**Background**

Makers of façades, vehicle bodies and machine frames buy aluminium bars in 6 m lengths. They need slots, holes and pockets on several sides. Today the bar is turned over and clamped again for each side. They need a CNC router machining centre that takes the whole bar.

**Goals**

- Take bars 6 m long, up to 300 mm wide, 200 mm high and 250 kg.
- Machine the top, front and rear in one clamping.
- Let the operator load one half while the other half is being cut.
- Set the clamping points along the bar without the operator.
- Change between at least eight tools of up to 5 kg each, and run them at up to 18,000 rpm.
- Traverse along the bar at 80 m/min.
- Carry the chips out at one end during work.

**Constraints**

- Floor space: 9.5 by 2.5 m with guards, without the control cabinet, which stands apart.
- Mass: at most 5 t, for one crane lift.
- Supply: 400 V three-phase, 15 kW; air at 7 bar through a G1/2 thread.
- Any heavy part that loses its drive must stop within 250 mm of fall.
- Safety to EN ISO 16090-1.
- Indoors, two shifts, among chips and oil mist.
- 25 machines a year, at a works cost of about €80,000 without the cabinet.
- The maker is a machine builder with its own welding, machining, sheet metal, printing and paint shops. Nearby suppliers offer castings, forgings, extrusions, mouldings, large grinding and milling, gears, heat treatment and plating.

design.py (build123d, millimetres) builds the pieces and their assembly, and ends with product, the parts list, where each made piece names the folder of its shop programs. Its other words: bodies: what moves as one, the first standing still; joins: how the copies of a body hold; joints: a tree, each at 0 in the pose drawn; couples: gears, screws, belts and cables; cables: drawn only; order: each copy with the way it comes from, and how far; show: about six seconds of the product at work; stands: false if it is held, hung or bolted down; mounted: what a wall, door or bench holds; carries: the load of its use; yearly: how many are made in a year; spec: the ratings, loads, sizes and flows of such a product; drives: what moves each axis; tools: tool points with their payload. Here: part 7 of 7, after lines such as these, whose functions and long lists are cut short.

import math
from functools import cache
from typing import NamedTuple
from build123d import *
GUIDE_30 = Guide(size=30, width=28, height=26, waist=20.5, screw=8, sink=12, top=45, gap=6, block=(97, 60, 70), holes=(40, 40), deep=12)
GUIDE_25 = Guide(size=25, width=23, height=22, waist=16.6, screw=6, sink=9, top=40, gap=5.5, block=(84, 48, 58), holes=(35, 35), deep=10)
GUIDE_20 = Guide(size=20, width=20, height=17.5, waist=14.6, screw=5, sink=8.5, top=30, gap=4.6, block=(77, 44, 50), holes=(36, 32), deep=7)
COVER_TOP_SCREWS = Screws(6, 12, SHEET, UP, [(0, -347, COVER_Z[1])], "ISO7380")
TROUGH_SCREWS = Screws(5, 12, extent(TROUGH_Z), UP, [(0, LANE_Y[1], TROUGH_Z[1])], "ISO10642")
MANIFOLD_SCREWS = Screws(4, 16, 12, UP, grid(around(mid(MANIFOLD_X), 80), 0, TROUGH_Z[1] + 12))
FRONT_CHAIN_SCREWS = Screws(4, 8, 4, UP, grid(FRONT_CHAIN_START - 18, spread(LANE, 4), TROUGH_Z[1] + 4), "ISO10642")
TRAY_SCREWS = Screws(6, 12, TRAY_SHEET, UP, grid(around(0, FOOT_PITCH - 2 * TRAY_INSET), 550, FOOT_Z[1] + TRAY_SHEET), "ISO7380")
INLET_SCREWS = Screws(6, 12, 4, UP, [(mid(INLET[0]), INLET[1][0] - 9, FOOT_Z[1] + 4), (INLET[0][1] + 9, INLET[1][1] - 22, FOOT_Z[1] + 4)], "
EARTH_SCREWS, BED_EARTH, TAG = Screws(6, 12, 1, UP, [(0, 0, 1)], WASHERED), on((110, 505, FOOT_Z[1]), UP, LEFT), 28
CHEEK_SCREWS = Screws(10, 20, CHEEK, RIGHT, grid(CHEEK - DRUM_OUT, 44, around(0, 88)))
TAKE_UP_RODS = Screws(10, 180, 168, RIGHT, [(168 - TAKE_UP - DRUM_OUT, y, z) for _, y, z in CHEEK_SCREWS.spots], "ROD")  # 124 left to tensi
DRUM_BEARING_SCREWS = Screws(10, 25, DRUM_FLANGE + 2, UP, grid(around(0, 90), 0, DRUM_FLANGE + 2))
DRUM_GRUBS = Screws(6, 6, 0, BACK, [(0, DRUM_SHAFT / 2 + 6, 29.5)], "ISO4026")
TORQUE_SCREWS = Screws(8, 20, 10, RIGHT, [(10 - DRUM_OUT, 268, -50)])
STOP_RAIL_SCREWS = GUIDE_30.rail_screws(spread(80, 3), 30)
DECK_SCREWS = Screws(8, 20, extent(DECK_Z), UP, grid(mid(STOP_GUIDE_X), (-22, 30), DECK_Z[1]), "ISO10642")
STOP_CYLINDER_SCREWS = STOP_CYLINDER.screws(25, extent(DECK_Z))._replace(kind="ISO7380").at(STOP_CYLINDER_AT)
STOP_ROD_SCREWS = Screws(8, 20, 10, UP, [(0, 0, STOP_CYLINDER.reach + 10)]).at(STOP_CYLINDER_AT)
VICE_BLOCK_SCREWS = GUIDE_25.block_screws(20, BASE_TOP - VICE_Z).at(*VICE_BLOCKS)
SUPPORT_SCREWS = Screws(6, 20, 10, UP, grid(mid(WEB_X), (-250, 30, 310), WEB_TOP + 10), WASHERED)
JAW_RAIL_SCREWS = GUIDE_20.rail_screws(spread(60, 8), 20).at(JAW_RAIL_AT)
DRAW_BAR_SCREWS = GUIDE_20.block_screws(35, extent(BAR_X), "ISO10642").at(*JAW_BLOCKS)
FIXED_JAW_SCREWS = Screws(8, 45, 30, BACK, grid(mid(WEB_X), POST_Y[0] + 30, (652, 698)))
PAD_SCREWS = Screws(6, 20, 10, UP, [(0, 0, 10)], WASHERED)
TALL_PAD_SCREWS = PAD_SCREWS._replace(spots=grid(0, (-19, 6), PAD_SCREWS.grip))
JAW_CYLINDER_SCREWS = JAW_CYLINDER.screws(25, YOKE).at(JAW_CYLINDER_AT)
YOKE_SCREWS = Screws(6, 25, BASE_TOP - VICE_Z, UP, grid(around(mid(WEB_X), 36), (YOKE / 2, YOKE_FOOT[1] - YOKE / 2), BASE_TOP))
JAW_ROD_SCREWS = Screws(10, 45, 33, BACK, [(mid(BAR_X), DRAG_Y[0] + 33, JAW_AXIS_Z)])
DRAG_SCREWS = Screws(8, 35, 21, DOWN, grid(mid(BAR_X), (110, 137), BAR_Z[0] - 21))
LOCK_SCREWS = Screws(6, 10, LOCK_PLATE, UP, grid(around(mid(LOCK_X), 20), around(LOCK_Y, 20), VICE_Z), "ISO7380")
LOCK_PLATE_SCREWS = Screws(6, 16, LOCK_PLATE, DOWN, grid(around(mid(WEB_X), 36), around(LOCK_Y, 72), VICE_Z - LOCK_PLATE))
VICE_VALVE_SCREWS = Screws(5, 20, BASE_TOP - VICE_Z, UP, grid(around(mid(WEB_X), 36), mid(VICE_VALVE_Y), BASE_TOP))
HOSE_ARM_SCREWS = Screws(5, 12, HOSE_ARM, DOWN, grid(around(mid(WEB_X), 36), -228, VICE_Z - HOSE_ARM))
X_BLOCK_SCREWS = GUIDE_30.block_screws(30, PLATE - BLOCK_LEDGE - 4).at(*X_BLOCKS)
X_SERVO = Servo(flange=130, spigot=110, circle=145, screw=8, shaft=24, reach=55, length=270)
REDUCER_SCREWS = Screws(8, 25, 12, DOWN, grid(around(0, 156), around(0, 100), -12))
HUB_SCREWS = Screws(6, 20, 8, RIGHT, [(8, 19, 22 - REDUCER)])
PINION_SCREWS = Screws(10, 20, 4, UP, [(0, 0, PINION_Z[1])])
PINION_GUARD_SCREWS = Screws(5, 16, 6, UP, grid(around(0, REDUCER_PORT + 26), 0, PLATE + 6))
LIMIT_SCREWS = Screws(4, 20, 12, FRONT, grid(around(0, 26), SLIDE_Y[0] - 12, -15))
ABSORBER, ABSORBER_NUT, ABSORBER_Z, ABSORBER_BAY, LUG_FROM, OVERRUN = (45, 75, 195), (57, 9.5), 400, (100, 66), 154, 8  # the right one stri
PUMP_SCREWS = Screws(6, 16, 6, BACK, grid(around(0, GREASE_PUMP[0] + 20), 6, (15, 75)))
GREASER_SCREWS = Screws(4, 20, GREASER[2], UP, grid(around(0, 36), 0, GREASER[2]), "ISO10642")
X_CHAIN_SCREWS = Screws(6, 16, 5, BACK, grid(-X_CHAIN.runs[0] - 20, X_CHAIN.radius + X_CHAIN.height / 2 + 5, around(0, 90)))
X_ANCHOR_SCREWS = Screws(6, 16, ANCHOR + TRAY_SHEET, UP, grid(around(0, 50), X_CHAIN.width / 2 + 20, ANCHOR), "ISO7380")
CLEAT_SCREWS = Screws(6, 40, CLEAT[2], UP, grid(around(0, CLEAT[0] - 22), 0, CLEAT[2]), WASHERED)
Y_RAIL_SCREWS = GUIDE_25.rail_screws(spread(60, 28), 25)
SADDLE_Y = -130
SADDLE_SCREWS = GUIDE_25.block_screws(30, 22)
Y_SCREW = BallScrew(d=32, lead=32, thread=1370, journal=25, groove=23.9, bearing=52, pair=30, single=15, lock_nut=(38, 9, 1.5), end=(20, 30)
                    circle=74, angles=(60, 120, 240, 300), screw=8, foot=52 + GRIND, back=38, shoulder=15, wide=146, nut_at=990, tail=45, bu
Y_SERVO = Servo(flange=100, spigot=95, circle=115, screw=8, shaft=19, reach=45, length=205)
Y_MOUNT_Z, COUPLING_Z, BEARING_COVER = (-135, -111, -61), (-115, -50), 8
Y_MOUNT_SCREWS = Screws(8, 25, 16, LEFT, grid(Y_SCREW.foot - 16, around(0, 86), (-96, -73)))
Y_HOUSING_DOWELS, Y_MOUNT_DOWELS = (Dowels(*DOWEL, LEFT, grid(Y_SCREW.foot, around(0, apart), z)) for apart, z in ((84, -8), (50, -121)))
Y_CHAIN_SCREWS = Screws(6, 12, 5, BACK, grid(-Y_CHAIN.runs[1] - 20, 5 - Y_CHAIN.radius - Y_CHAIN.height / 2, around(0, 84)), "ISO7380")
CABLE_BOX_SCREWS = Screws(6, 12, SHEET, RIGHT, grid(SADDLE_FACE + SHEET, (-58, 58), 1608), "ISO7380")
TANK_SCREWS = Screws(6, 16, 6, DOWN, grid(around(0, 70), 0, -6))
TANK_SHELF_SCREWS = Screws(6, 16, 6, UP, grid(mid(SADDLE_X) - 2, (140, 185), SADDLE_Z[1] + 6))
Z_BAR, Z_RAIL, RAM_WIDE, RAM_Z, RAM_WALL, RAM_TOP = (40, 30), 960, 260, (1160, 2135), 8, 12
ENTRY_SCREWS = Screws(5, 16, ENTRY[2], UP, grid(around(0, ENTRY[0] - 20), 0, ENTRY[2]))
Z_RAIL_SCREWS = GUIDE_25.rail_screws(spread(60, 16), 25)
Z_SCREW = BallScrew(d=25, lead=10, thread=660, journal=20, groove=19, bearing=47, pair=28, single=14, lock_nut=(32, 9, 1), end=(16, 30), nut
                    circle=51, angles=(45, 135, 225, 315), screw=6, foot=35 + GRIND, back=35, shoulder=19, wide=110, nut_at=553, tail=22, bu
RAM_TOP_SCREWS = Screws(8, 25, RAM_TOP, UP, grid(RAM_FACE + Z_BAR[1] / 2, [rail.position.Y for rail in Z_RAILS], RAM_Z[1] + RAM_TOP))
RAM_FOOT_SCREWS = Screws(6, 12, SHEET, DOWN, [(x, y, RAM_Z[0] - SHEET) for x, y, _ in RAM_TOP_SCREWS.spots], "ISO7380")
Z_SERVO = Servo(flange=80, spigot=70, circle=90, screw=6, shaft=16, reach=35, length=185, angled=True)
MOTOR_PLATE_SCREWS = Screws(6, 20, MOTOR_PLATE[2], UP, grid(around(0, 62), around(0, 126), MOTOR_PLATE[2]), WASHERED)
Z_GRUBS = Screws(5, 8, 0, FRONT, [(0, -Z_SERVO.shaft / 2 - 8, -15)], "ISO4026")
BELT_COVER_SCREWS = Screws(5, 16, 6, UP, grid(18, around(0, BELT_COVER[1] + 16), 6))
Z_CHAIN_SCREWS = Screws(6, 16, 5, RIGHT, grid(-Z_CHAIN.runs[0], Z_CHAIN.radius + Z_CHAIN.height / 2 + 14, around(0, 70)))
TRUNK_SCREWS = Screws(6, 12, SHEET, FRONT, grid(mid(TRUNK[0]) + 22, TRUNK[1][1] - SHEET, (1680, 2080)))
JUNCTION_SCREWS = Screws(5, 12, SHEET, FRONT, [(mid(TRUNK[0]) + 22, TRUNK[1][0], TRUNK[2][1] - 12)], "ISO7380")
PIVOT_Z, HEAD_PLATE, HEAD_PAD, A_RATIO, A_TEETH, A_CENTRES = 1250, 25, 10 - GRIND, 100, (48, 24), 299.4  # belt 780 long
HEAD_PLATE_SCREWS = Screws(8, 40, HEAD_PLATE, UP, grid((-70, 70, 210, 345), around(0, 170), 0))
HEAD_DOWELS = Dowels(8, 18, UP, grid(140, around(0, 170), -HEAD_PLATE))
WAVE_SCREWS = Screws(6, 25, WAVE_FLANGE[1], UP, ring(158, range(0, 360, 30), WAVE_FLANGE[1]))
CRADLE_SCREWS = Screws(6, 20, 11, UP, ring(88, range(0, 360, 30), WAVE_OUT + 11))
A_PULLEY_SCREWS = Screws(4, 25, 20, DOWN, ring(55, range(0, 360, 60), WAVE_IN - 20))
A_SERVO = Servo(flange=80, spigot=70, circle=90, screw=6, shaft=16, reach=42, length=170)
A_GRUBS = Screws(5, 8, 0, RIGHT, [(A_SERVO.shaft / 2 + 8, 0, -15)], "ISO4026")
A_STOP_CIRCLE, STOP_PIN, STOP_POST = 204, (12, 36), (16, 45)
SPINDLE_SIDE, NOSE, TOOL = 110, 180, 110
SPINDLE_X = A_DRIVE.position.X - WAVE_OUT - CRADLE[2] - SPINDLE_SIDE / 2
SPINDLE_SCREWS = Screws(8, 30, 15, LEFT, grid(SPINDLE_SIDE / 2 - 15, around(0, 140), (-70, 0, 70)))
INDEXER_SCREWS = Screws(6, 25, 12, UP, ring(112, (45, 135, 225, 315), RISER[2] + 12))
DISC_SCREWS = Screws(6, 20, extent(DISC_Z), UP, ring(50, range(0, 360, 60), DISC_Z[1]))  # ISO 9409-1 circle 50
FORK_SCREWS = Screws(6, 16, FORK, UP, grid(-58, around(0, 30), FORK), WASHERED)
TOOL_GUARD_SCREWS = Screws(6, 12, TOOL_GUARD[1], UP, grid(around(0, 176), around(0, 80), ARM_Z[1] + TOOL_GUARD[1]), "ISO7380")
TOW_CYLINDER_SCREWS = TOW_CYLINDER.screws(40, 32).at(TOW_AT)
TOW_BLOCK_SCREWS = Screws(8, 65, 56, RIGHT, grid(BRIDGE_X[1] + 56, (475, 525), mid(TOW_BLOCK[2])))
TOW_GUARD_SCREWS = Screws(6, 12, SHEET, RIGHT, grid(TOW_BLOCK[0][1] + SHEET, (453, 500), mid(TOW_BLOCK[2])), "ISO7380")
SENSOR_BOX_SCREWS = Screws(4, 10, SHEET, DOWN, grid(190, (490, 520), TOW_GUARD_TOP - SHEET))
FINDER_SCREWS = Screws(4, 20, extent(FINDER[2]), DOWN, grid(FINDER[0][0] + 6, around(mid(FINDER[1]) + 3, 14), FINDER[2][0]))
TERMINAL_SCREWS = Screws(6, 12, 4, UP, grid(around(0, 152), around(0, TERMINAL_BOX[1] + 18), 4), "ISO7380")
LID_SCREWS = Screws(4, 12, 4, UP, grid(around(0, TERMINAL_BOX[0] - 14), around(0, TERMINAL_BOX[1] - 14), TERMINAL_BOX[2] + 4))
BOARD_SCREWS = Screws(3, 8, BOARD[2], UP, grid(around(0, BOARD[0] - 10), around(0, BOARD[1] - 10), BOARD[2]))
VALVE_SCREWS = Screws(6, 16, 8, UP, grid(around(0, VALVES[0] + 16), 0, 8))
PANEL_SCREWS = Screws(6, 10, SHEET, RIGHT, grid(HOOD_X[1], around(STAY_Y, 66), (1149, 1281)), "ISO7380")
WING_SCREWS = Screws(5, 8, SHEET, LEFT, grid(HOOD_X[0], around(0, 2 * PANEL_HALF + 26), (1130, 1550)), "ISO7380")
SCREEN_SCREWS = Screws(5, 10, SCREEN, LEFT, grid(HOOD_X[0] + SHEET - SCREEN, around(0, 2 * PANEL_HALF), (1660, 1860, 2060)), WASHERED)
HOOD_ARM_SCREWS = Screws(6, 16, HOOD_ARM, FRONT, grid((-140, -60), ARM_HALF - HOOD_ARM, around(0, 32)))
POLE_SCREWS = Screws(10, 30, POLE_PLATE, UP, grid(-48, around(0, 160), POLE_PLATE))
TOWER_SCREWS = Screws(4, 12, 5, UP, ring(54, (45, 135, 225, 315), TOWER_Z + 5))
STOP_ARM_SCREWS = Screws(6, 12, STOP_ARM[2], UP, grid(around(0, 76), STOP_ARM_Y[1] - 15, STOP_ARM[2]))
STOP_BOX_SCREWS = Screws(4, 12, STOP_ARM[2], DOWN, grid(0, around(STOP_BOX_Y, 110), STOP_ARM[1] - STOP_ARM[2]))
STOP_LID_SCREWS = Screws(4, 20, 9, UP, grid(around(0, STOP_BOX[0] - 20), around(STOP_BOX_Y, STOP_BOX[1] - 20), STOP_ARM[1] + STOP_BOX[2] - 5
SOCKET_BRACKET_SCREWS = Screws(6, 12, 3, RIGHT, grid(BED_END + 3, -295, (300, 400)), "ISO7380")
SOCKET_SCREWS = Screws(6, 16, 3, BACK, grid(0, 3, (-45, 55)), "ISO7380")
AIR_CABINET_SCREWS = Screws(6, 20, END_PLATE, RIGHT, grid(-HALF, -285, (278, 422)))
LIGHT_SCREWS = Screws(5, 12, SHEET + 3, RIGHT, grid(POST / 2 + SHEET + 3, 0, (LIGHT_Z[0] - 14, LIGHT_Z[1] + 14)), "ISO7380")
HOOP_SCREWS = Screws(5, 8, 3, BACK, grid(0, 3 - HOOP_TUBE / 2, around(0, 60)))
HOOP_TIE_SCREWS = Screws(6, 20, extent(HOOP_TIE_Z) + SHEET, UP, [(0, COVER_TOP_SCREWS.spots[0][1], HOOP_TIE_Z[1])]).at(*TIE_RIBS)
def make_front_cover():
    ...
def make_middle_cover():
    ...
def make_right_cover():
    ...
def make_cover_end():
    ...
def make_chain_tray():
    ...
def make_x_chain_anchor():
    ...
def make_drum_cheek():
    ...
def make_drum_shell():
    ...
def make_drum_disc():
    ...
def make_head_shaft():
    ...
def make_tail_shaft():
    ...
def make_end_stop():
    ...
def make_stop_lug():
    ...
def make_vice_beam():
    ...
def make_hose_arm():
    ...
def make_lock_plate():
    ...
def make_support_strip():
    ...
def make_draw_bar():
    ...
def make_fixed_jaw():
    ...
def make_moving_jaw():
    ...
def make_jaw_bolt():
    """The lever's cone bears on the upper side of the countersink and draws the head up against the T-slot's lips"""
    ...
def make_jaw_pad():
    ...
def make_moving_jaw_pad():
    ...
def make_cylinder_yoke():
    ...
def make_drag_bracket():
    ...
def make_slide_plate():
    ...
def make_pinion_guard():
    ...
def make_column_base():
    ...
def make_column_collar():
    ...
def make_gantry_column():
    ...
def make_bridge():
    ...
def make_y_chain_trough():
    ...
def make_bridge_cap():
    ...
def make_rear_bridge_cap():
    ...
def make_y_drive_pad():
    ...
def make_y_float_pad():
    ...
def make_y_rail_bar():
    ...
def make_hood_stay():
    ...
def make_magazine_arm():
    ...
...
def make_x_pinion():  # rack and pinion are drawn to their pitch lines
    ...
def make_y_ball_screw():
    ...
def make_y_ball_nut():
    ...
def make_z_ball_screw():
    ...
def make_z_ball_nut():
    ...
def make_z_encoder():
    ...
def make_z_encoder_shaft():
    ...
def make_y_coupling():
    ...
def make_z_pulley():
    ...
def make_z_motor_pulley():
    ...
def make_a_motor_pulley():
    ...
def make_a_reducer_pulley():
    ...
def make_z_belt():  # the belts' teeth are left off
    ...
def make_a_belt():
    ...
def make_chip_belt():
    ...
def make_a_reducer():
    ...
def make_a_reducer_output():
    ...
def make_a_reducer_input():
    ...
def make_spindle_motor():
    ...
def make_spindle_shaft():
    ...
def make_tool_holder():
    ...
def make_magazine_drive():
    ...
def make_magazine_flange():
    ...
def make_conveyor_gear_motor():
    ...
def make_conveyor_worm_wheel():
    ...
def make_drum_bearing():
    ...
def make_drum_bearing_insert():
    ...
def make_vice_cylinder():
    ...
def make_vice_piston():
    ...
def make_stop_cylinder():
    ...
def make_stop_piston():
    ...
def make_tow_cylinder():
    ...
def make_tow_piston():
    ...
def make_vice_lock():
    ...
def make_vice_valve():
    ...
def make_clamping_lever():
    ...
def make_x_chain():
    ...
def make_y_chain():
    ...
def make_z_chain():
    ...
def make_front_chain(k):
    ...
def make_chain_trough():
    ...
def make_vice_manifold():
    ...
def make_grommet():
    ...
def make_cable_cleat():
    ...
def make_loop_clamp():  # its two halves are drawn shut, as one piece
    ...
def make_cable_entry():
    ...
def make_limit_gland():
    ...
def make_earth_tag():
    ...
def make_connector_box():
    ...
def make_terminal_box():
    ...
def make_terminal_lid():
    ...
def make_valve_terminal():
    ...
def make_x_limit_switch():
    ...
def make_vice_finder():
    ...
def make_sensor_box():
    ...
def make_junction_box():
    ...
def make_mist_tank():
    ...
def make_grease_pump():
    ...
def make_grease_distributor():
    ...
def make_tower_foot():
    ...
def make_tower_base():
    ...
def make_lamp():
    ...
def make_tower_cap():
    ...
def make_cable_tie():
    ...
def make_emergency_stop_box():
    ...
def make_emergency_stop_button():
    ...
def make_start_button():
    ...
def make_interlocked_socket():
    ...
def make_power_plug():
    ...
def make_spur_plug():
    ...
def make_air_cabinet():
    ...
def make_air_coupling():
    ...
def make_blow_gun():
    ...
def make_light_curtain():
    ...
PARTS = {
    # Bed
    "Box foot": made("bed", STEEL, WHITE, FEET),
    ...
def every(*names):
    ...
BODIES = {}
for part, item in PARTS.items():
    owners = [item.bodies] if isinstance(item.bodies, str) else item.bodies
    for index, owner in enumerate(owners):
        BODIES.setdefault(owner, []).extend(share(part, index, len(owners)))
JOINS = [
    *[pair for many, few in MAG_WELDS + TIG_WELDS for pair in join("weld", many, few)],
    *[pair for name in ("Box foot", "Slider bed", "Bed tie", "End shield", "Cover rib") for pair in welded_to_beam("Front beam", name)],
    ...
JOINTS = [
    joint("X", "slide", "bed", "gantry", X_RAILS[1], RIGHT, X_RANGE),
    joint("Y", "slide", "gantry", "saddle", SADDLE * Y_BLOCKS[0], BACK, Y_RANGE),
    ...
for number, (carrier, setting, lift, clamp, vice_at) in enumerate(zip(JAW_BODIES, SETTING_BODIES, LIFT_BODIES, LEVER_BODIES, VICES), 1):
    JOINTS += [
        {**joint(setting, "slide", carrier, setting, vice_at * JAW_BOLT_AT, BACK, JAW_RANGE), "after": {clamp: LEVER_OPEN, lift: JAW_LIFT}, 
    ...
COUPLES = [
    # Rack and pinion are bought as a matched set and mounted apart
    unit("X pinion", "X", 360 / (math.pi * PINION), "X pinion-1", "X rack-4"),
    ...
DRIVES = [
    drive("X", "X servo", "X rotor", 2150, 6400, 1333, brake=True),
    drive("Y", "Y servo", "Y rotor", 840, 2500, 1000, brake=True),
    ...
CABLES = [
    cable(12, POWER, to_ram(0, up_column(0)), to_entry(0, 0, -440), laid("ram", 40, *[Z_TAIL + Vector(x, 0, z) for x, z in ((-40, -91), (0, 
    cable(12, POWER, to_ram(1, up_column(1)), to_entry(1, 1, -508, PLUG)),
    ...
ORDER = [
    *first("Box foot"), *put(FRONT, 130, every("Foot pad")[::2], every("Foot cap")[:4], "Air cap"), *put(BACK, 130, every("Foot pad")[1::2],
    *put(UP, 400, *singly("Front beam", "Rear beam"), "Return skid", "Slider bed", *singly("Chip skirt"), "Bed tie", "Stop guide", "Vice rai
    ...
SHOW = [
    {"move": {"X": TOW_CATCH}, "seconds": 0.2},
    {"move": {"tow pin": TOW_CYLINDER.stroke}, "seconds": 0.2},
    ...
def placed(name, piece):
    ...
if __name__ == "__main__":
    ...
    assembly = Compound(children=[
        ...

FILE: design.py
        *placed("X buffer", make_x_buffer()),  # X buffer
        *placed("Buffer nut", slotted_nut(ABSORBER[0], *ABSORBER_NUT)),  # Buffer nut
        *placed("Chain trough", make_chain_trough()),  # Chain trough
        *placed("Trough screw", make_screw(TROUGH_SCREWS)),  # Trough screw
        *placed("Vice manifold", make_vice_manifold()),  # Vice manifold
        *placed("Manifold screw", make_screw(MANIFOLD_SCREWS)),  # Manifold screw
        *placed("Front chain A", make_front_chain(0)),  # Front chain A
        *placed("Front chain B", make_front_chain(1)),  # Front chain B
        *placed("Front chain C", make_front_chain(2)),  # Front chain C
        *placed("Front chain D", make_front_chain(3)),  # Front chain D
        *placed("Front chain E", make_front_chain(4)),  # Front chain E
        *placed("Front chain F", make_front_chain(5)),  # Front chain F
        *placed("Front chain G", make_front_chain(6)),  # Front chain G
        *placed("Front chain H", make_front_chain(7)),  # Front chain H
        *placed("Front chain screw", make_screw(FRONT_CHAIN_SCREWS)),  # Front chain screw
        *placed("Front cover", make_front_cover()),  # Front cover
        *placed("Middle cover", make_middle_cover()),  # Middle cover
        *placed("Right cover", make_right_cover()),  # Right cover
        *placed("Cover grommet", make_grommet()),  # Cover grommet
        *placed("Cover end", make_cover_end()),  # Cover end
        *placed("Cover screw", make_screw(COVER_TOP_SCREWS)),  # Cover screw
        *placed("Chain tray", make_chain_tray()),  # Chain tray
        *placed("Tray screw", make_screw(TRAY_SCREWS)),  # Tray screw
        *placed("X chain anchor", make_x_chain_anchor()),  # X chain anchor
        *placed("Chain anchor screw", make_screw(X_ANCHOR_SCREWS)),  # Chain anchor screw
        *placed("Chain anchor nut", make_nut(6)),  # Chain anchor nut
        *placed("Connector box", make_connector_box()),  # Connector box
        *placed("Connector box screw", make_screw(INLET_SCREWS)),  # Connector box screw
        *placed("Earth tag", make_earth_tag()),  # Earth tag
        *placed("Earth screw", make_screw(EARTH_SCREWS)),  # Earth screw
        *placed("Head shaft", make_head_shaft()),  # Head shaft
        *placed("Tail shaft", make_tail_shaft()),  # Tail shaft
        *placed("Drum shell", make_drum_shell()),  # Drum shell
        *placed("Drum disc", make_drum_disc()),  # Drum disc
        *placed("Drum cheek", make_drum_cheek()),  # Drum cheek
        *placed("Drum bearing", make_drum_bearing()),  # Drum bearing
        *placed("Drum bearing insert", make_drum_bearing_insert()),  # Drum bearing insert
        *placed("Drum bearing washer", make_ring(10.5, 20, 2)),  # Drum bearing washer
        *placed("Drum bearing screw", make_screw(DRUM_BEARING_SCREWS)),  # Drum bearing screw
        *placed("Drum set screw", make_screw(DRUM_GRUBS)),  # Drum set screw
        *placed("Cheek screw", make_screw(CHEEK_SCREWS)),  # Cheek screw
        *placed("Take up rod", make_screw(TAKE_UP_RODS)),  # Take up rod
        *placed("Take up nut", make_nut(10)),  # Take up nut
        *placed("Take up lock nut", make_nut(10)),  # Take up lock nut
        *placed("Chip belt", make_chip_belt()),  # Chip belt
        *placed("Drum key", make_drum_key()),  # Drum key
        *placed("Conveyor gear motor", make_conveyor_gear_motor()),  # Conveyor gear motor
        *placed("Conveyor worm wheel", make_conveyor_worm_wheel()),  # Conveyor worm wheel
        *placed("Torque arm screw", make_screw(TORQUE_SCREWS)),  # Torque arm screw
        *placed("End stop", make_end_stop()),  # End stop
        *placed("Stop lug", make_stop_lug()),  # Stop lug
        *placed("Stop cylinder", make_stop_cylinder()),  # Stop cylinder
        *placed("Stop piston", make_stop_piston()),  # Stop piston
        *placed("Stop cylinder screw", make_screw(STOP_CYLINDER_SCREWS)),  # Stop cylinder screw
        *placed("Stop rod screw", make_screw(STOP_ROD_SCREWS)),  # Stop rod screw
        *placed("Stop rail", make_stop_rail()),  # Stop rail
        *placed("Stop rail screw", make_screw(STOP_RAIL_SCREWS)),  # Stop rail screw
        *placed("Stop block", make_guide_block(GUIDE_30)),  # Stop block

        *placed("Stop screw", make_screw(DECK_SCREWS)),  # Stop screw
        *placed("Vice beam", make_vice_beam()),  # Vice beam
        *placed("Vice block", make_guide_block(GUIDE_25)),  # Vice block
        *placed("Vice block screw", make_screw(VICE_BLOCK_SCREWS)),  # Vice block screw
        *placed("Vice lock", make_vice_lock()),  # Vice lock
        *placed("Lock plate", make_lock_plate()),  # Lock plate
        *placed("Lock plate screw", make_screw(LOCK_PLATE_SCREWS)),  # Lock plate screw
        *placed("Vice valve", make_vice_valve()),  # Vice valve
        *placed("Vice valve screw", make_screw(VICE_VALVE_SCREWS)),  # Vice valve screw
        *placed("Vice lock screw", make_screw(LOCK_SCREWS)),  # Vice lock screw
        *placed("Hose arm", make_hose_arm()),  # Hose arm
        *placed("Hose arm screw", make_screw(HOSE_ARM_SCREWS)),  # Hose arm screw
        *placed("Cylinder yoke", make_cylinder_yoke()),  # Cylinder yoke
        *placed("Yoke screw", make_screw(YOKE_SCREWS)),  # Yoke screw
        *placed("Vice cylinder", make_vice_cylinder()),  # Vice cylinder
        *placed("Vice piston", make_vice_piston()),  # Vice piston
        *placed("Vice cylinder screw", make_screw(JAW_CYLINDER_SCREWS)),  # Vice cylinder screw
        *placed("Draw bar rail", make_draw_bar_rail()),  # Draw bar rail
        *placed("Draw bar rail screw", make_screw(JAW_RAIL_SCREWS)),  # Draw bar rail screw
        *placed("Draw bar block", make_guide_block(GUIDE_20)),  # Draw bar block
        *placed("Draw bar", make_draw_bar()),  # Draw bar
        *placed("Draw bar screw", make_screw(DRAW_BAR_SCREWS)),  # Draw bar screw
        *placed("Drag bracket", make_drag_bracket()),  # Drag bracket
        *placed("Drag bracket screw", make_screw(DRAG_SCREWS)),  # Drag bracket screw
        *placed("Vice rod screw", make_screw(JAW_ROD_SCREWS)),  # Vice rod screw
        *placed("Support strip", make_support_strip()),  # Support strip
        *placed("Support screw", make_screw(SUPPORT_SCREWS)),  # Support screw
        *placed("Fixed jaw", make_fixed_jaw()),  # Fixed jaw
        *placed("Fixed jaw screw", make_screw(FIXED_JAW_SCREWS)),  # Fixed jaw screw
        *placed("Jaw pad", make_jaw_pad()),  # Jaw pad
        *placed("Pad screw", make_screw(PAD_SCREWS)),  # Pad screw
        *placed("Moving jaw", make_moving_jaw()),  # Moving jaw
        *placed("Moving jaw pad", make_moving_jaw_pad()),  # Moving jaw pad
        *placed("Moving pad screw", make_screw(TALL_PAD_SCREWS)),  # Moving pad screw
        *placed("Jaw pin", make_jaw_pin()),  # Jaw pin
        *placed("Jaw bolt", make_jaw_bolt()),  # Jaw bolt
        *placed("Clamping lever", make_clamping_lever()),  # Clamping lever
        *placed("X block", make_guide_block(GUIDE_30)),  # X block
        *placed("X block screw", make_screw(X_BLOCK_SCREWS)),  # X block screw
        *placed("Slide plate", make_slide_plate()),  # Slide plate
        *placed("Pinion guard", make_pinion_guard()),  # Pinion guard
        *placed("Pinion guard screw", make_screw(PINION_GUARD_SCREWS)),  # Pinion guard screw
        *placed("X limit switch", make_x_limit_switch()),  # X limit switch
        *placed("Limit switch screw", make_screw(LIMIT_SCREWS)),  # Limit switch screw
        *placed("Limit gland", make_limit_gland()),  # Limit gland
        *placed("Grease pump", make_grease_pump()),  # Grease pump
        *placed("Pump screw", make_screw(PUMP_SCREWS)),  # Pump screw
        *placed("Grease distributor", make_grease_distributor()),  # Grease distributor
        *placed("Distributor screw", make_screw(GREASER_SCREWS)),  # Distributor screw
        *placed("Column base", make_column_base()),  # Column base
        *placed("Column collar", make_column_collar()),  # Column collar
        *placed("Gantry column", make_gantry_column()),  # Gantry column
        *placed("Cable cleat", make_cable_cleat()),  # Cable cleat
        *placed("Cleat screw", make_screw(CLEAT_SCREWS)),  # Cleat screw
        *placed("Bridge", make_bridge()),  # Bridge
        *placed("Y chain trough", make_y_chain_trough()),  # Y chain trough
        *placed("Bridge cap", make_bridge_cap()),  # Bridge cap
        *placed("Rear bridge cap", make_rear_bridge_cap()),  # Rear bridge cap
        *placed("Y drive pad", make_y_drive_pad()),  # Y drive pad
        *placed("Y float pad", make_y_float_pad()),  # Y float pad
        *placed("Y rail bar", make_y_rail_bar()),  # Y rail bar
        *placed("Hood stay", make_hood_stay()),  # Hood stay
        *placed("Magazine arm", make_magazine_arm()),  # Magazine arm
        *placed("Magazine riser", make_magazine_riser()),  # Magazine riser
        *placed("X reducer", make_x_reducer()),  # X reducer
        *placed("X reducer output", make_x_reducer_output()),  # X reducer output
        *placed("X reducer input", make_x_reducer_input()),  # X reducer input
        *placed("Hub screw", make_screw(HUB_SCREWS)),  # Hub screw
        *placed("X reducer screw", make_screw(REDUCER_SCREWS)),  # X reducer screw
        *placed("X pinion", make_x_pinion()),  # X pinion
        *placed("Pinion screw, thread lock", make_screw(PINION_SCREWS)),  # Pinion screw, thread lock
        *placed("X servo", make_x_servo()),  # X servo
        *placed("X rotor", make_x_rotor()),  # X rotor
        *placed("X servo screw", make_screw(X_SERVO.screws(25))),  # X servo screw
        *placed("X chain", make_x_chain()),  # X chain
        *placed("X chain screw", make_screw(X_CHAIN_SCREWS)),  # X chain screw
        *placed("Magazine drive", make_magazine_drive()),  # Magazine drive
        *placed("Magazine flange", make_magazine_flange()),  # Magazine flange
        *placed("Magazine drive screw", make_screw(INDEXER_SCREWS)),  # Magazine drive screw
        *placed("Tool guard", make_tool_guard()),  # Tool guard
        *placed("Tool guard screw", make_screw(TOOL_GUARD_SCREWS)),  # Tool guard screw
        *placed("Magazine lid", make_magazine_lid()),  # Magazine lid
        *placed("Magazine shutter", make_magazine_shutter()),  # Magazine shutter
        *placed("Magazine disc", make_magazine_disc()),  # Magazine disc
        *placed("Disc screw", make_screw(DISC_SCREWS)),  # Disc screw
        *placed("Tool fork", make_tool_fork()),  # Tool fork
        *placed("Fork screw", make_screw(FORK_SCREWS)),  # Fork screw
        *placed("Stored tool holder", make_tool_holder()),  # Stored tool holder
        *placed("Tow block", make_tow_block()),  # Tow block
        *placed("Tow block screw", make_screw(TOW_BLOCK_SCREWS)),  # Tow block screw
        *placed("Tow cylinder", make_tow_cylinder()),  # Tow cylinder
        *placed("Tow piston", make_tow_piston()),  # Tow piston
        *placed("Tow cylinder screw", make_screw(TOW_CYLINDER_SCREWS)),  # Tow cylinder screw
        *placed("Tow pin", make_tow_pin()),  # Tow pin
        *placed("Tow guard", make_tow_guard()),  # Tow guard
        *placed("Tow guard screw", make_screw(TOW_GUARD_SCREWS)),  # Tow guard screw
        *placed("Vice finder", make_vice_finder()),  # Vice finder
        *placed("Finder screw", make_screw(FINDER_SCREWS)),  # Finder screw
        *placed("Sensor box", make_sensor_box()),  # Sensor box
        *placed("Sensor box screw", make_screw(SENSOR_BOX_SCREWS)),  # Sensor box screw
        *placed("Terminal box", make_terminal_box()),  # Terminal box
        *placed("Terminal lid", make_terminal_lid()),  # Terminal lid
        *placed("Terminal box screw", make_screw(TERMINAL_SCREWS)),  # Terminal box screw
        *placed("Lid screw", make_screw(LID_SCREWS)),  # Lid screw
        *placed("Distribution board", make_distribution_board()),  # Distribution board
        *placed("Board screw", make_screw(BOARD_SCREWS)),  # Board screw
        *placed("Valve terminal", make_valve_terminal()),  # Valve terminal
        *placed("Valve screw", make_screw(VALVE_SCREWS)),  # Valve screw
        *placed("Y rail", make_y_rail()),  # Y rail
        *placed("Y rail screw", make_screw(Y_RAIL_SCREWS)),  # Y rail screw
        *placed("Y block", make_guide_block(GUIDE_25)),  # Y block
        *placed("Y block screw", make_screw(SADDLE_SCREWS)),  # Y block screw
        *placed("Y ball screw", make_y_ball_screw()),  # Y ball screw
        *placed("Y ball nut", make_y_ball_nut()),  # Y ball nut
        *placed("Y nut housing", make_y_nut_housing()),  # Y nut housing
        *placed("Y nut screw", make_screw(Y_SCREW.flange_screws())),  # Y nut screw
        *placed("Y nut housing screw", make_screw(Y_SCREW.saddle_screws())),  # Y nut housing screw
        *placed("Y fixed housing", make_y_fixed_housing()),  # Y fixed housing
        *placed("Y fixed housing screw", make_screw(Y_SCREW.fixed_screws())),  # Y fixed housing screw
        *placed("Y thrust bearing outer", make_outer_ring(Y_SCREW, Y_SCREW.pair)),  # Y thrust bearing outer
        *placed("Y thrust bearing inner", make_inner_ring(Y_SCREW, Y_SCREW.pair)),  # Y thrust bearing inner
        *placed("Y lock nut", make_lock_nut(Y_SCREW)),  # Y lock nut
        *placed("Y bearing cover", make_y_bearing_cover()),  # Y bearing cover
        *placed("Y cover screw", make_screw(Y_SCREW.cover_screws(BEARING_COVER))),  # Y cover screw
        *placed("Y float housing", make_y_float_housing()),  # Y float housing
        *placed("Y float housing screw", make_screw(Y_SCREW.float_screws())),  # Y float housing screw
        *placed("Y float bearing outer", make_outer_ring(Y_SCREW, Y_SCREW.single)),  # Y float bearing outer
        *placed("Y float bearing inner", make_inner_ring(Y_SCREW, Y_SCREW.single)),  # Y float bearing inner
        *placed("Y circlip", make_circlip(Y_SCREW)),  # Y circlip
        *placed("Y coupling", make_y_coupling()),  # Y coupling
        *placed("Y motor bracket", make_y_motor_bracket()),  # Y motor bracket
        *placed("Y bracket screw", make_screw(Y_MOUNT_SCREWS)),  # Y bracket screw
        *placed("Y drive dowel", make_pin(*Y_MOUNT_DOWELS[:2])),  # Y drive dowel
        *placed("Y servo", make_y_servo()),  # Y servo
        *placed("Y rotor", make_y_rotor()),  # Y rotor
        *placed("Y servo screw", make_screw(Y_SERVO.screws(25))),  # Y servo screw
        *placed("Y chain", make_y_chain()),  # Y chain
        *placed("Y chain screw", make_screw(Y_CHAIN_SCREWS)),  # Y chain screw
        *placed("Saddle", make_saddle()),  # Saddle
        *placed("Cable box", make_cable_box()),  # Cable box
        *placed("Cable box screw", make_screw(CABLE_BOX_SCREWS)),  # Cable box screw
        *placed("Y chain anchor", make_y_chain_anchor()),  # Y chain anchor
        *placed("Z chain anchor", make_z_chain_anchor()),  # Z chain anchor
        *placed("Tank shelf", make_tank_shelf()),  # Tank shelf
        *placed("Tank shelf screw", make_screw(TANK_SHELF_SCREWS)),  # Tank shelf screw
        *placed("Mist tank", make_mist_tank()),  # Mist tank
        *placed("Tank screw", make_screw(TANK_SCREWS)),  # Tank screw
        *placed("Y buffer", make_buffer(Y_SCREW.buffer, 6, 10)),  # Y buffer
        *placed("Ram", make_ram()),  # Ram
        *placed("Ram face", make_ram_face()),  # Ram face
        *placed("Z rail bar", make_z_rail_bar()),  # Z rail bar
        *placed("Head pad", make_head_pad()),  # Head pad
        *placed("Z rail", make_z_rail()),  # Z rail
        *placed("Z rail screw", make_screw(Z_RAIL_SCREWS)),  # Z rail screw
        *placed("Z block", make_guide_block(GUIDE_25)),  # Z block
        *placed("Z block screw", make_screw(SADDLE_SCREWS)),  # Z block screw
        *placed("Z rail brake", make_z_rail_brake()),  # Z rail brake
        *placed("Z ball screw", make_z_ball_screw()),  # Z ball screw
        *placed("Z ball nut", make_z_ball_nut()),  # Z ball nut
        *placed("Z nut housing", make_z_nut_housing()),  # Z nut housing
        *placed("Z nut screw", make_screw(Z_SCREW.flange_screws())),  # Z nut screw
        *placed("Z nut housing screw", make_screw(Z_SCREW.saddle_screws())),  # Z nut housing screw
        *placed("Z buffer", make_buffer(Z_SCREW.buffer, 6, 10)),  # Z buffer
        *placed("Z fixed housing", make_z_fixed_housing()),  # Z fixed housing
        *placed("Z fixed housing screw", make_screw(Z_SCREW.fixed_screws())),  # Z fixed housing screw
        *placed("Z thrust bearing outer", make_outer_ring(Z_SCREW, Z_SCREW.pair)),  # Z thrust bearing outer
        *placed("Z thrust bearing inner", make_inner_ring(Z_SCREW, Z_SCREW.pair)),  # Z thrust bearing inner
        *placed("Z lock nut", make_lock_nut(Z_SCREW)),  # Z lock nut
        *placed("Z key", make_z_key()),  # Z key
        *placed("Z float housing", make_z_float_housing()),  # Z float housing
        *placed("Z float housing screw", make_screw(Z_SCREW.float_screws())),  # Z float housing screw
        *placed("Z float bearing outer", make_outer_ring(Z_SCREW, Z_SCREW.single)),  # Z float bearing outer
        *placed("Z float bearing inner", make_inner_ring(Z_SCREW, Z_SCREW.single)),  # Z float bearing inner
        *placed("Z circlip", make_circlip(Z_SCREW)),  # Z circlip
        *placed("Z encoder", make_z_encoder()),  # Z encoder
        *placed("Z encoder shaft", make_z_encoder_shaft()),  # Z encoder shaft
        *placed("Ram foot cover", make_ram_foot_cover()),  # Ram foot cover
        *placed("Ram foot screw", make_screw(RAM_FOOT_SCREWS)),  # Ram foot screw
        *placed("Ram top", make_ram_top()),  # Ram top
        *placed("Ram top screw", make_screw(RAM_TOP_SCREWS)),  # Ram top screw
        *placed("Z cover screw", make_screw(Z_SCREW.cover_screws(RAM_TOP))),  # Z cover screw
        *placed("Z servo", make_z_servo()),  # Z servo
        *placed("Z rotor", make_z_rotor()),  # Z rotor
        *placed("Z servo screw", make_screw(Z_SERVO.screws(16))),  # Z servo screw
        *placed("Z motor plate", make_z_motor_plate()),  # Z motor plate
        *placed("Motor plate screw", make_screw(MOTOR_PLATE_SCREWS)),  # Motor plate screw
        *placed("Z pulley", make_z_pulley()),  # Z pulley
        *placed("Z motor pulley", make_z_motor_pulley()),  # Z motor pulley
        *placed("Z set screw", make_screw(Z_GRUBS)),  # Z set screw
        *placed("Z belt", make_z_belt()),  # Z belt
        *placed("Belt cover", make_belt_cover()),  # Belt cover
        *placed("Belt cover screw", make_screw(BELT_COVER_SCREWS)),  # Belt cover screw
        *placed("Z chain", make_z_chain()),  # Z chain
        *placed("Z chain screw", make_screw(Z_CHAIN_SCREWS)),  # Z chain screw
        *placed("Cable entry", make_cable_entry()),  # Cable entry
        *placed("Entry screw", make_screw(ENTRY_SCREWS)),  # Entry screw
        *placed("Loop clamp", make_loop_clamp()),  # Loop clamp
        *placed("Motor plug", make_motor_plug()),  # Motor plug
        *placed("Cable trunk", make_cable_trunk()),  # Cable trunk
        *placed("Trunk screw, thread lock", make_screw(TRUNK_SCREWS)),  # Trunk screw, thread lock
        *placed("Junction box", make_junction_box()),  # Junction box
        *placed("Junction box screw", make_screw(JUNCTION_SCREWS)),  # Junction box screw
        *placed("Head plate", make_head_plate()),  # Head plate
        *placed("Head plate screw", make_screw(HEAD_PLATE_SCREWS)),  # Head plate screw
        *placed("Head dowel", make_pin(*HEAD_DOWELS[:2])),  # Head dowel
        *placed("A reducer", make_a_reducer()),  # A reducer
        *placed("A reducer output", make_a_reducer_output()),  # A reducer output
        *placed("A reducer input", make_a_reducer_input()),  # A reducer input
        *placed("A reducer screw", make_screw(WAVE_SCREWS)),  # A reducer screw
        *placed("A reducer pulley", make_a_reducer_pulley()),  # A reducer pulley
        *placed("A pulley screw", make_screw(A_PULLEY_SCREWS)),  # A pulley screw
        *placed("A servo", make_a_servo()),  # A servo
        *placed("A rotor", make_a_rotor()),  # A rotor
        *placed("A servo screw", make_screw(A_SERVO.screws(30))),  # A servo screw
        *placed("A servo nut", make_a_servo_nut()),  # A servo nut
        *placed("A motor pulley", make_a_motor_pulley()),  # A motor pulley
        *placed("A set screw", make_screw(A_GRUBS)),  # A set screw
        *placed("A belt", make_a_belt()),  # A belt
        *placed("Tilt stop post", make_pin(*STOP_POST)),  # Tilt stop post
        *placed("A buffer", make_ring(STOP_POST[0] - 0.6, 24, 20)),  # A buffer
        *placed("Spindle cradle", make_spindle_cradle()),  # Spindle cradle
        *placed("Cradle screw", make_screw(CRADLE_SCREWS)),  # Cradle screw
        *placed("Tilt stop pin", make_pin(*STOP_PIN)),  # Tilt stop pin
        *placed("Cable sleeve", make_cable_sleeve()),  # Cable sleeve
        *placed("Spindle motor", make_spindle_motor()),  # Spindle motor
        *placed("Spindle shaft", make_spindle_shaft()),  # Spindle shaft
        *placed("Spindle screw", make_screw(SPINDLE_SCREWS)),  # Spindle screw
        *placed("Tool holder", make_tool_holder()),  # Tool holder
        *placed("Hood panel", make_hood_panel()),  # Hood panel
        *placed("Front hood cap", make_front_hood_cap()),  # Front hood cap
        *placed("Rear hood cap", make_rear_hood_cap()),  # Rear hood cap
        *placed("Front hood corner", make_front_hood_corner()),  # Front hood corner
        *placed("Rear hood corner", make_rear_hood_corner()),  # Rear hood corner
        *placed("Hood end panel", make_hood_end_panel()),  # Hood end panel
        *placed("Screen post", make_screen_post()),  # Screen post
        *placed("Hood arm", make_hood_arm()),  # Hood arm
        *placed("Hood rail", make_hood_rail()),  # Hood rail
        *placed("Hood arm screw", make_screw(HOOD_ARM_SCREWS)),  # Hood arm screw
        *placed("Screen", make_screen()),  # Screen
        *placed("Hood panel screw", make_screw(PANEL_SCREWS)),  # Hood panel screw
        *placed("Seam nut", make_nut(6)),  # Seam nut
        *placed("Hood corner screw", make_screw(WING_SCREWS)),  # Hood corner screw
        *placed("Screen screw", make_screw(SCREEN_SCREWS)),  # Screen screw
        *placed("Strip curtain", make_strip_curtain()),  # Strip curtain
        *placed("Front cap curtain", make_front_cap_curtain()),  # Front cap curtain
        *placed("Rear cap curtain", make_rear_cap_curtain()),  # Rear cap curtain
        *placed("Front end curtain", make_front_end_curtain()),  # Front end curtain
        *placed("Rear end curtain", make_rear_end_curtain()),  # Rear end curtain
        *placed("Side curtain", make_side_curtain()),  # Side curtain
        *placed("Corner curtain", make_corner_curtain()),  # Corner curtain
        *placed("Long curtain bar", make_long_curtain_bar()),  # Long curtain bar
        *placed("Short curtain bar", make_short_curtain_bar()),  # Short curtain bar
        *placed("Curtain stud", make_curtain_stud()),  # Curtain stud
        *placed("Curtain nut", make_nut(6)),  # Curtain nut
        *placed("Pole plate", make_pole_plate()),  # Pole plate
        *placed("Pole outrigger", make_pole_outrigger()),  # Pole outrigger
        *placed("Lamp pole", make_lamp_pole()),  # Lamp pole
        *placed("Pole flange", make_pole_flange()),  # Pole flange
        *placed("Pole screw", make_screw(POLE_SCREWS)),  # Pole screw
        *placed("Cable tie", make_cable_tie()),  # Cable tie
        *placed("Tower foot", make_tower_foot()),  # Tower foot
        *placed("Tower screw", make_screw(TOWER_SCREWS)),  # Tower screw
        *placed("Tower base", make_tower_base()),  # Tower base
        *placed("Green lamp", make_lamp()),  # Green lamp
        *placed("Amber lamp", make_lamp()),  # Amber lamp
        *placed("Red lamp", make_lamp()),  # Red lamp
        *placed("Tower cap", make_tower_cap()),  # Tower cap
        *placed("Stop box arm", make_stop_box_arm()),  # Stop box arm
        *placed("Stop box arm screw", make_screw(STOP_ARM_SCREWS)),  # Stop box arm screw
        *placed("Emergency stop box", make_emergency_stop_box()),  # Emergency stop box
        *placed("Stop lid screw", make_screw(STOP_LID_SCREWS)),  # Stop lid screw
        *placed("Emergency stop button", make_emergency_stop_button()),  # Emergency stop button
        *placed("Start button", make_start_button()),  # Start button
        *placed("Stop box screw", make_screw(STOP_BOX_SCREWS)),  # Stop box screw
        *placed("Socket bracket", make_socket_bracket()),  # Socket bracket
        *placed("Socket bracket screw", make_screw(SOCKET_BRACKET_SCREWS)),  # Socket bracket screw
        *placed("Interlocked socket", make_interlocked_socket()),  # Interlocked socket
        *placed("Socket screw", make_screw(SOCKET_SCREWS)),  # Socket screw
        *placed("Power plug", make_power_plug()),  # Power plug
        *placed("Air cabinet", make_air_cabinet()),  # Air cabinet
        *placed("Air cabinet screw", make_screw(AIR_CABINET_SCREWS)),  # Air cabinet screw
        *placed("Air coupling", make_air_coupling()),  # Air coupling
        *placed("Blow gun", make_blow_gun()),  # Blow gun
        *placed("Post plate", make_post_plate()),  # Post plate
        *placed("Barrier post", make_barrier_post()),  # Barrier post
        *placed("Hoop post", make_hoop_post()),  # Hoop post
        *placed("Post cap", make_post_cap()),  # Post cap
        *placed("Post anchor", make_post_anchor()),  # Post anchor
        *placed("Anchor nut", make_nut(12)),  # Anchor nut
        *placed("Barrier guard", make_barrier_guard()),  # Barrier guard
        *placed("Barrier panel", make_barrier_panel()),  # Barrier panel
        *placed("Light curtain", make_light_curtain()),  # Light curtain
        *placed("Light curtain screw", make_screw(LIGHT_SCREWS)),  # Light curtain screw
        *placed("Left hoop half", make_left_hoop_half()),  # Left hoop half
        *placed("Right hoop half", make_right_hoop_half()),  # Right hoop half
        *placed("Hoop bar", make_hoop_bar()),  # Hoop bar
        *placed("Hoop stand", make_hoop_stand()),  # Hoop stand
        *placed("Stand plug", make_stand_plug()),  # Stand plug
        *placed("Hoop foot", make_hoop_foot()),  # Hoop foot
        *placed("Hoop lock nut", make_nut(12)),  # Hoop lock nut
        *placed("Hoop clip", make_hoop_clip()),  # Hoop clip
        *placed("Hoop screw", make_screw(HOOP_SCREWS)),  # Hoop screw
        *placed("Hoop tie", make_hoop_tie()),  # Hoop tie
        *placed("Hoop tie screw", make_screw(HOOP_TIE_SCREWS)),  # Hoop tie screw
        *placed("Fence bar", make_fence_bar()),  # Fence bar
        *placed("Fence spur", make_fence_spur()),  # Fence spur
        *placed("Spur plug", make_spur_plug()),  # Spur plug
    ])

product = {
    "name": "CNC profile machining centre",
    "yearly": 25,
    "pieces": {name: item.entry if "bought" in item.entry else {"folder": name.lower().replace(" ", "_"), **item.entry} for name, item in PARTS.items()},
    "bodies": BODIES,

    "joins": JOINS,
    "joints": JOINTS,
    "couples": COUPLES,
    "drives": DRIVES,
    "tools": [{"on": "Tool holder-1", "at": [SPINDLE_X, SADDLE_Y, PIVOT_Z - NOSE - TOOL], "payload_kg": 5}],
    # The cabinet (isolator, drives with braking resistor, inverter, safety controller, 24 V supply) stands apart and plugs into the connector box.
    # 400 V three-phase, 15 kW, 25 A, through the drives; each hybrid cable carries power, earth, encoder and brake, and ends in a keyed M23 plug:
    #   X servo 6.5 A, 20 A peak, 4G2.5, X chain; Y servo 3.5 A, 11 A peak, 4G1.5, X chain;
    #   Z servo 2.8 A, 9 A peak, 4G1.5, and A servo 2 A, 6 A peak, 4G0.75, X, Y and Z chains; all four brakes on their drives' 24 V outputs;
    #   spindle 12 A from the inverter, 4G2.5 with pairs for fan, encoder and thermistor, all three chains to the ram's connector plate,
    #   and on by the spindle's own lead, over the free loop in the ram and through the hollow reducer; this lead and the three PU hoses
    #   beside it are robot grade, rated for a twist of 360 degrees a metre each way. Magazine drive 0.8 A, 4G0.75, X chain;
    #   conveyor 0.45 A from its contactor, 4G1.5, through the interlocked socket and its plug.
    # Cables in the chains are chain grade, rated for a moving bend of 7.5 diameters; the bus cables in the vices' chains are of a grade rated for 5.
    # Earth: 10 mm2 leads of their own run from the connector box to the bed and through the X chain to the column.
    # 24 V, 10 A supply, each branch fused in the cabinet: 2 A through the X chain (14 cores) to the distribution board, which drives the five
    #   valves and the grease pump, and returns vice finder, tow pin up, tow pin down and grease level; 0.1 A to each X switch, by its own cable;
    #   0.5 A through all three chains (screened pairs) to the junction box on the ram, for the spindle's tool sensors and the Z screw's encoder,
    #   whose two tracks come back in the same cable to the safety controller's second encoder input; 2 A to the air cabinet, for its valves
    #   and the bus to both manifolds and the vices; 0.25 A to each signal tower and each light curtain.
    # Stop buttons and light curtains act on the safety controller in two channels (stop category 1, SS1). The drives first brake under power:
    #   X from full speed in 0.19 s and 125 mm, Y, Z and A in 0.1 s, the spindle in 3 s. Then torque goes off, the motor brakes and the ram's
    #   rail brakes close, and the conveyor's contactor drops. If the mains fail, the brakes alone stop the axes.
    #   The tool release has a supply of its own, which is on only while the spindle's standstill is seen.
    # Z belt watch: the safety controller compares the Z screw's encoder with the Z motor's all the time. If they differ by 1 mm of travel, or a
    #   signal is lost, it takes the 24 V off the rail brakes' valve at once, without waiting for SS1, and stops the machine; the brakes' springs
    #   then stop and hold the ram on its rails. They close at every stop too. At power-on and every 8 hours the brake test loads the motor
    #   brake and the rail brakes in turn, and both encoders must stand still.
    # A light curtain is muted for loading only while the X switches and the safe encoder show the gantry in the other half. Both switches
    #   together mark the last 150 of travel, where speed is watched; beyond it the absorbers take the gantry at full speed.
    #   Y and Z have safely limited positions. X moves only with the tow pin seen up, or seen down in a vice whose rail clamp is open.
    # Air, 7 bar, from the air cabinet: to both sides of each stop cylinder; through each half's safety valve, which gives 0.8 bar (140 N at a jaw)
    #   while that half is open for loading, to its manifold and by the front chains to each vice's valve block (rail clamp and jaw; a check valve
    #   keeps them shut if the supply fails); behind the cover to the blow guns; and by way of the connector box and the X chain to the valve
    #   terminal, whose five valves serve rail brakes, tool release, purge air, mist and tow pin.
    # Grease: the pump feeds one distributor for the X blocks and the pinion, and one on the saddle for the Y and Z blocks and nuts.
    "cables": CABLES,
    # Screws on the gantry, the vices and turning parts, and the take-up rods, go in with medium thread lock, unless they have a spring washer.
    "order": ORDER,
    "show": SHOW,
    "carries": [{"on": every("Support strip"), "newtons": 2500}],
    "stands": False,
    "mounted": every("Levelling foot", "Post anchor"),  # the anchors of the levelling feet are left off
    "spec": {"grams": 4150000, "volts": 400, "watts": 15000, "mates": [["Air cabinet-1", "G1/2"]]},
}
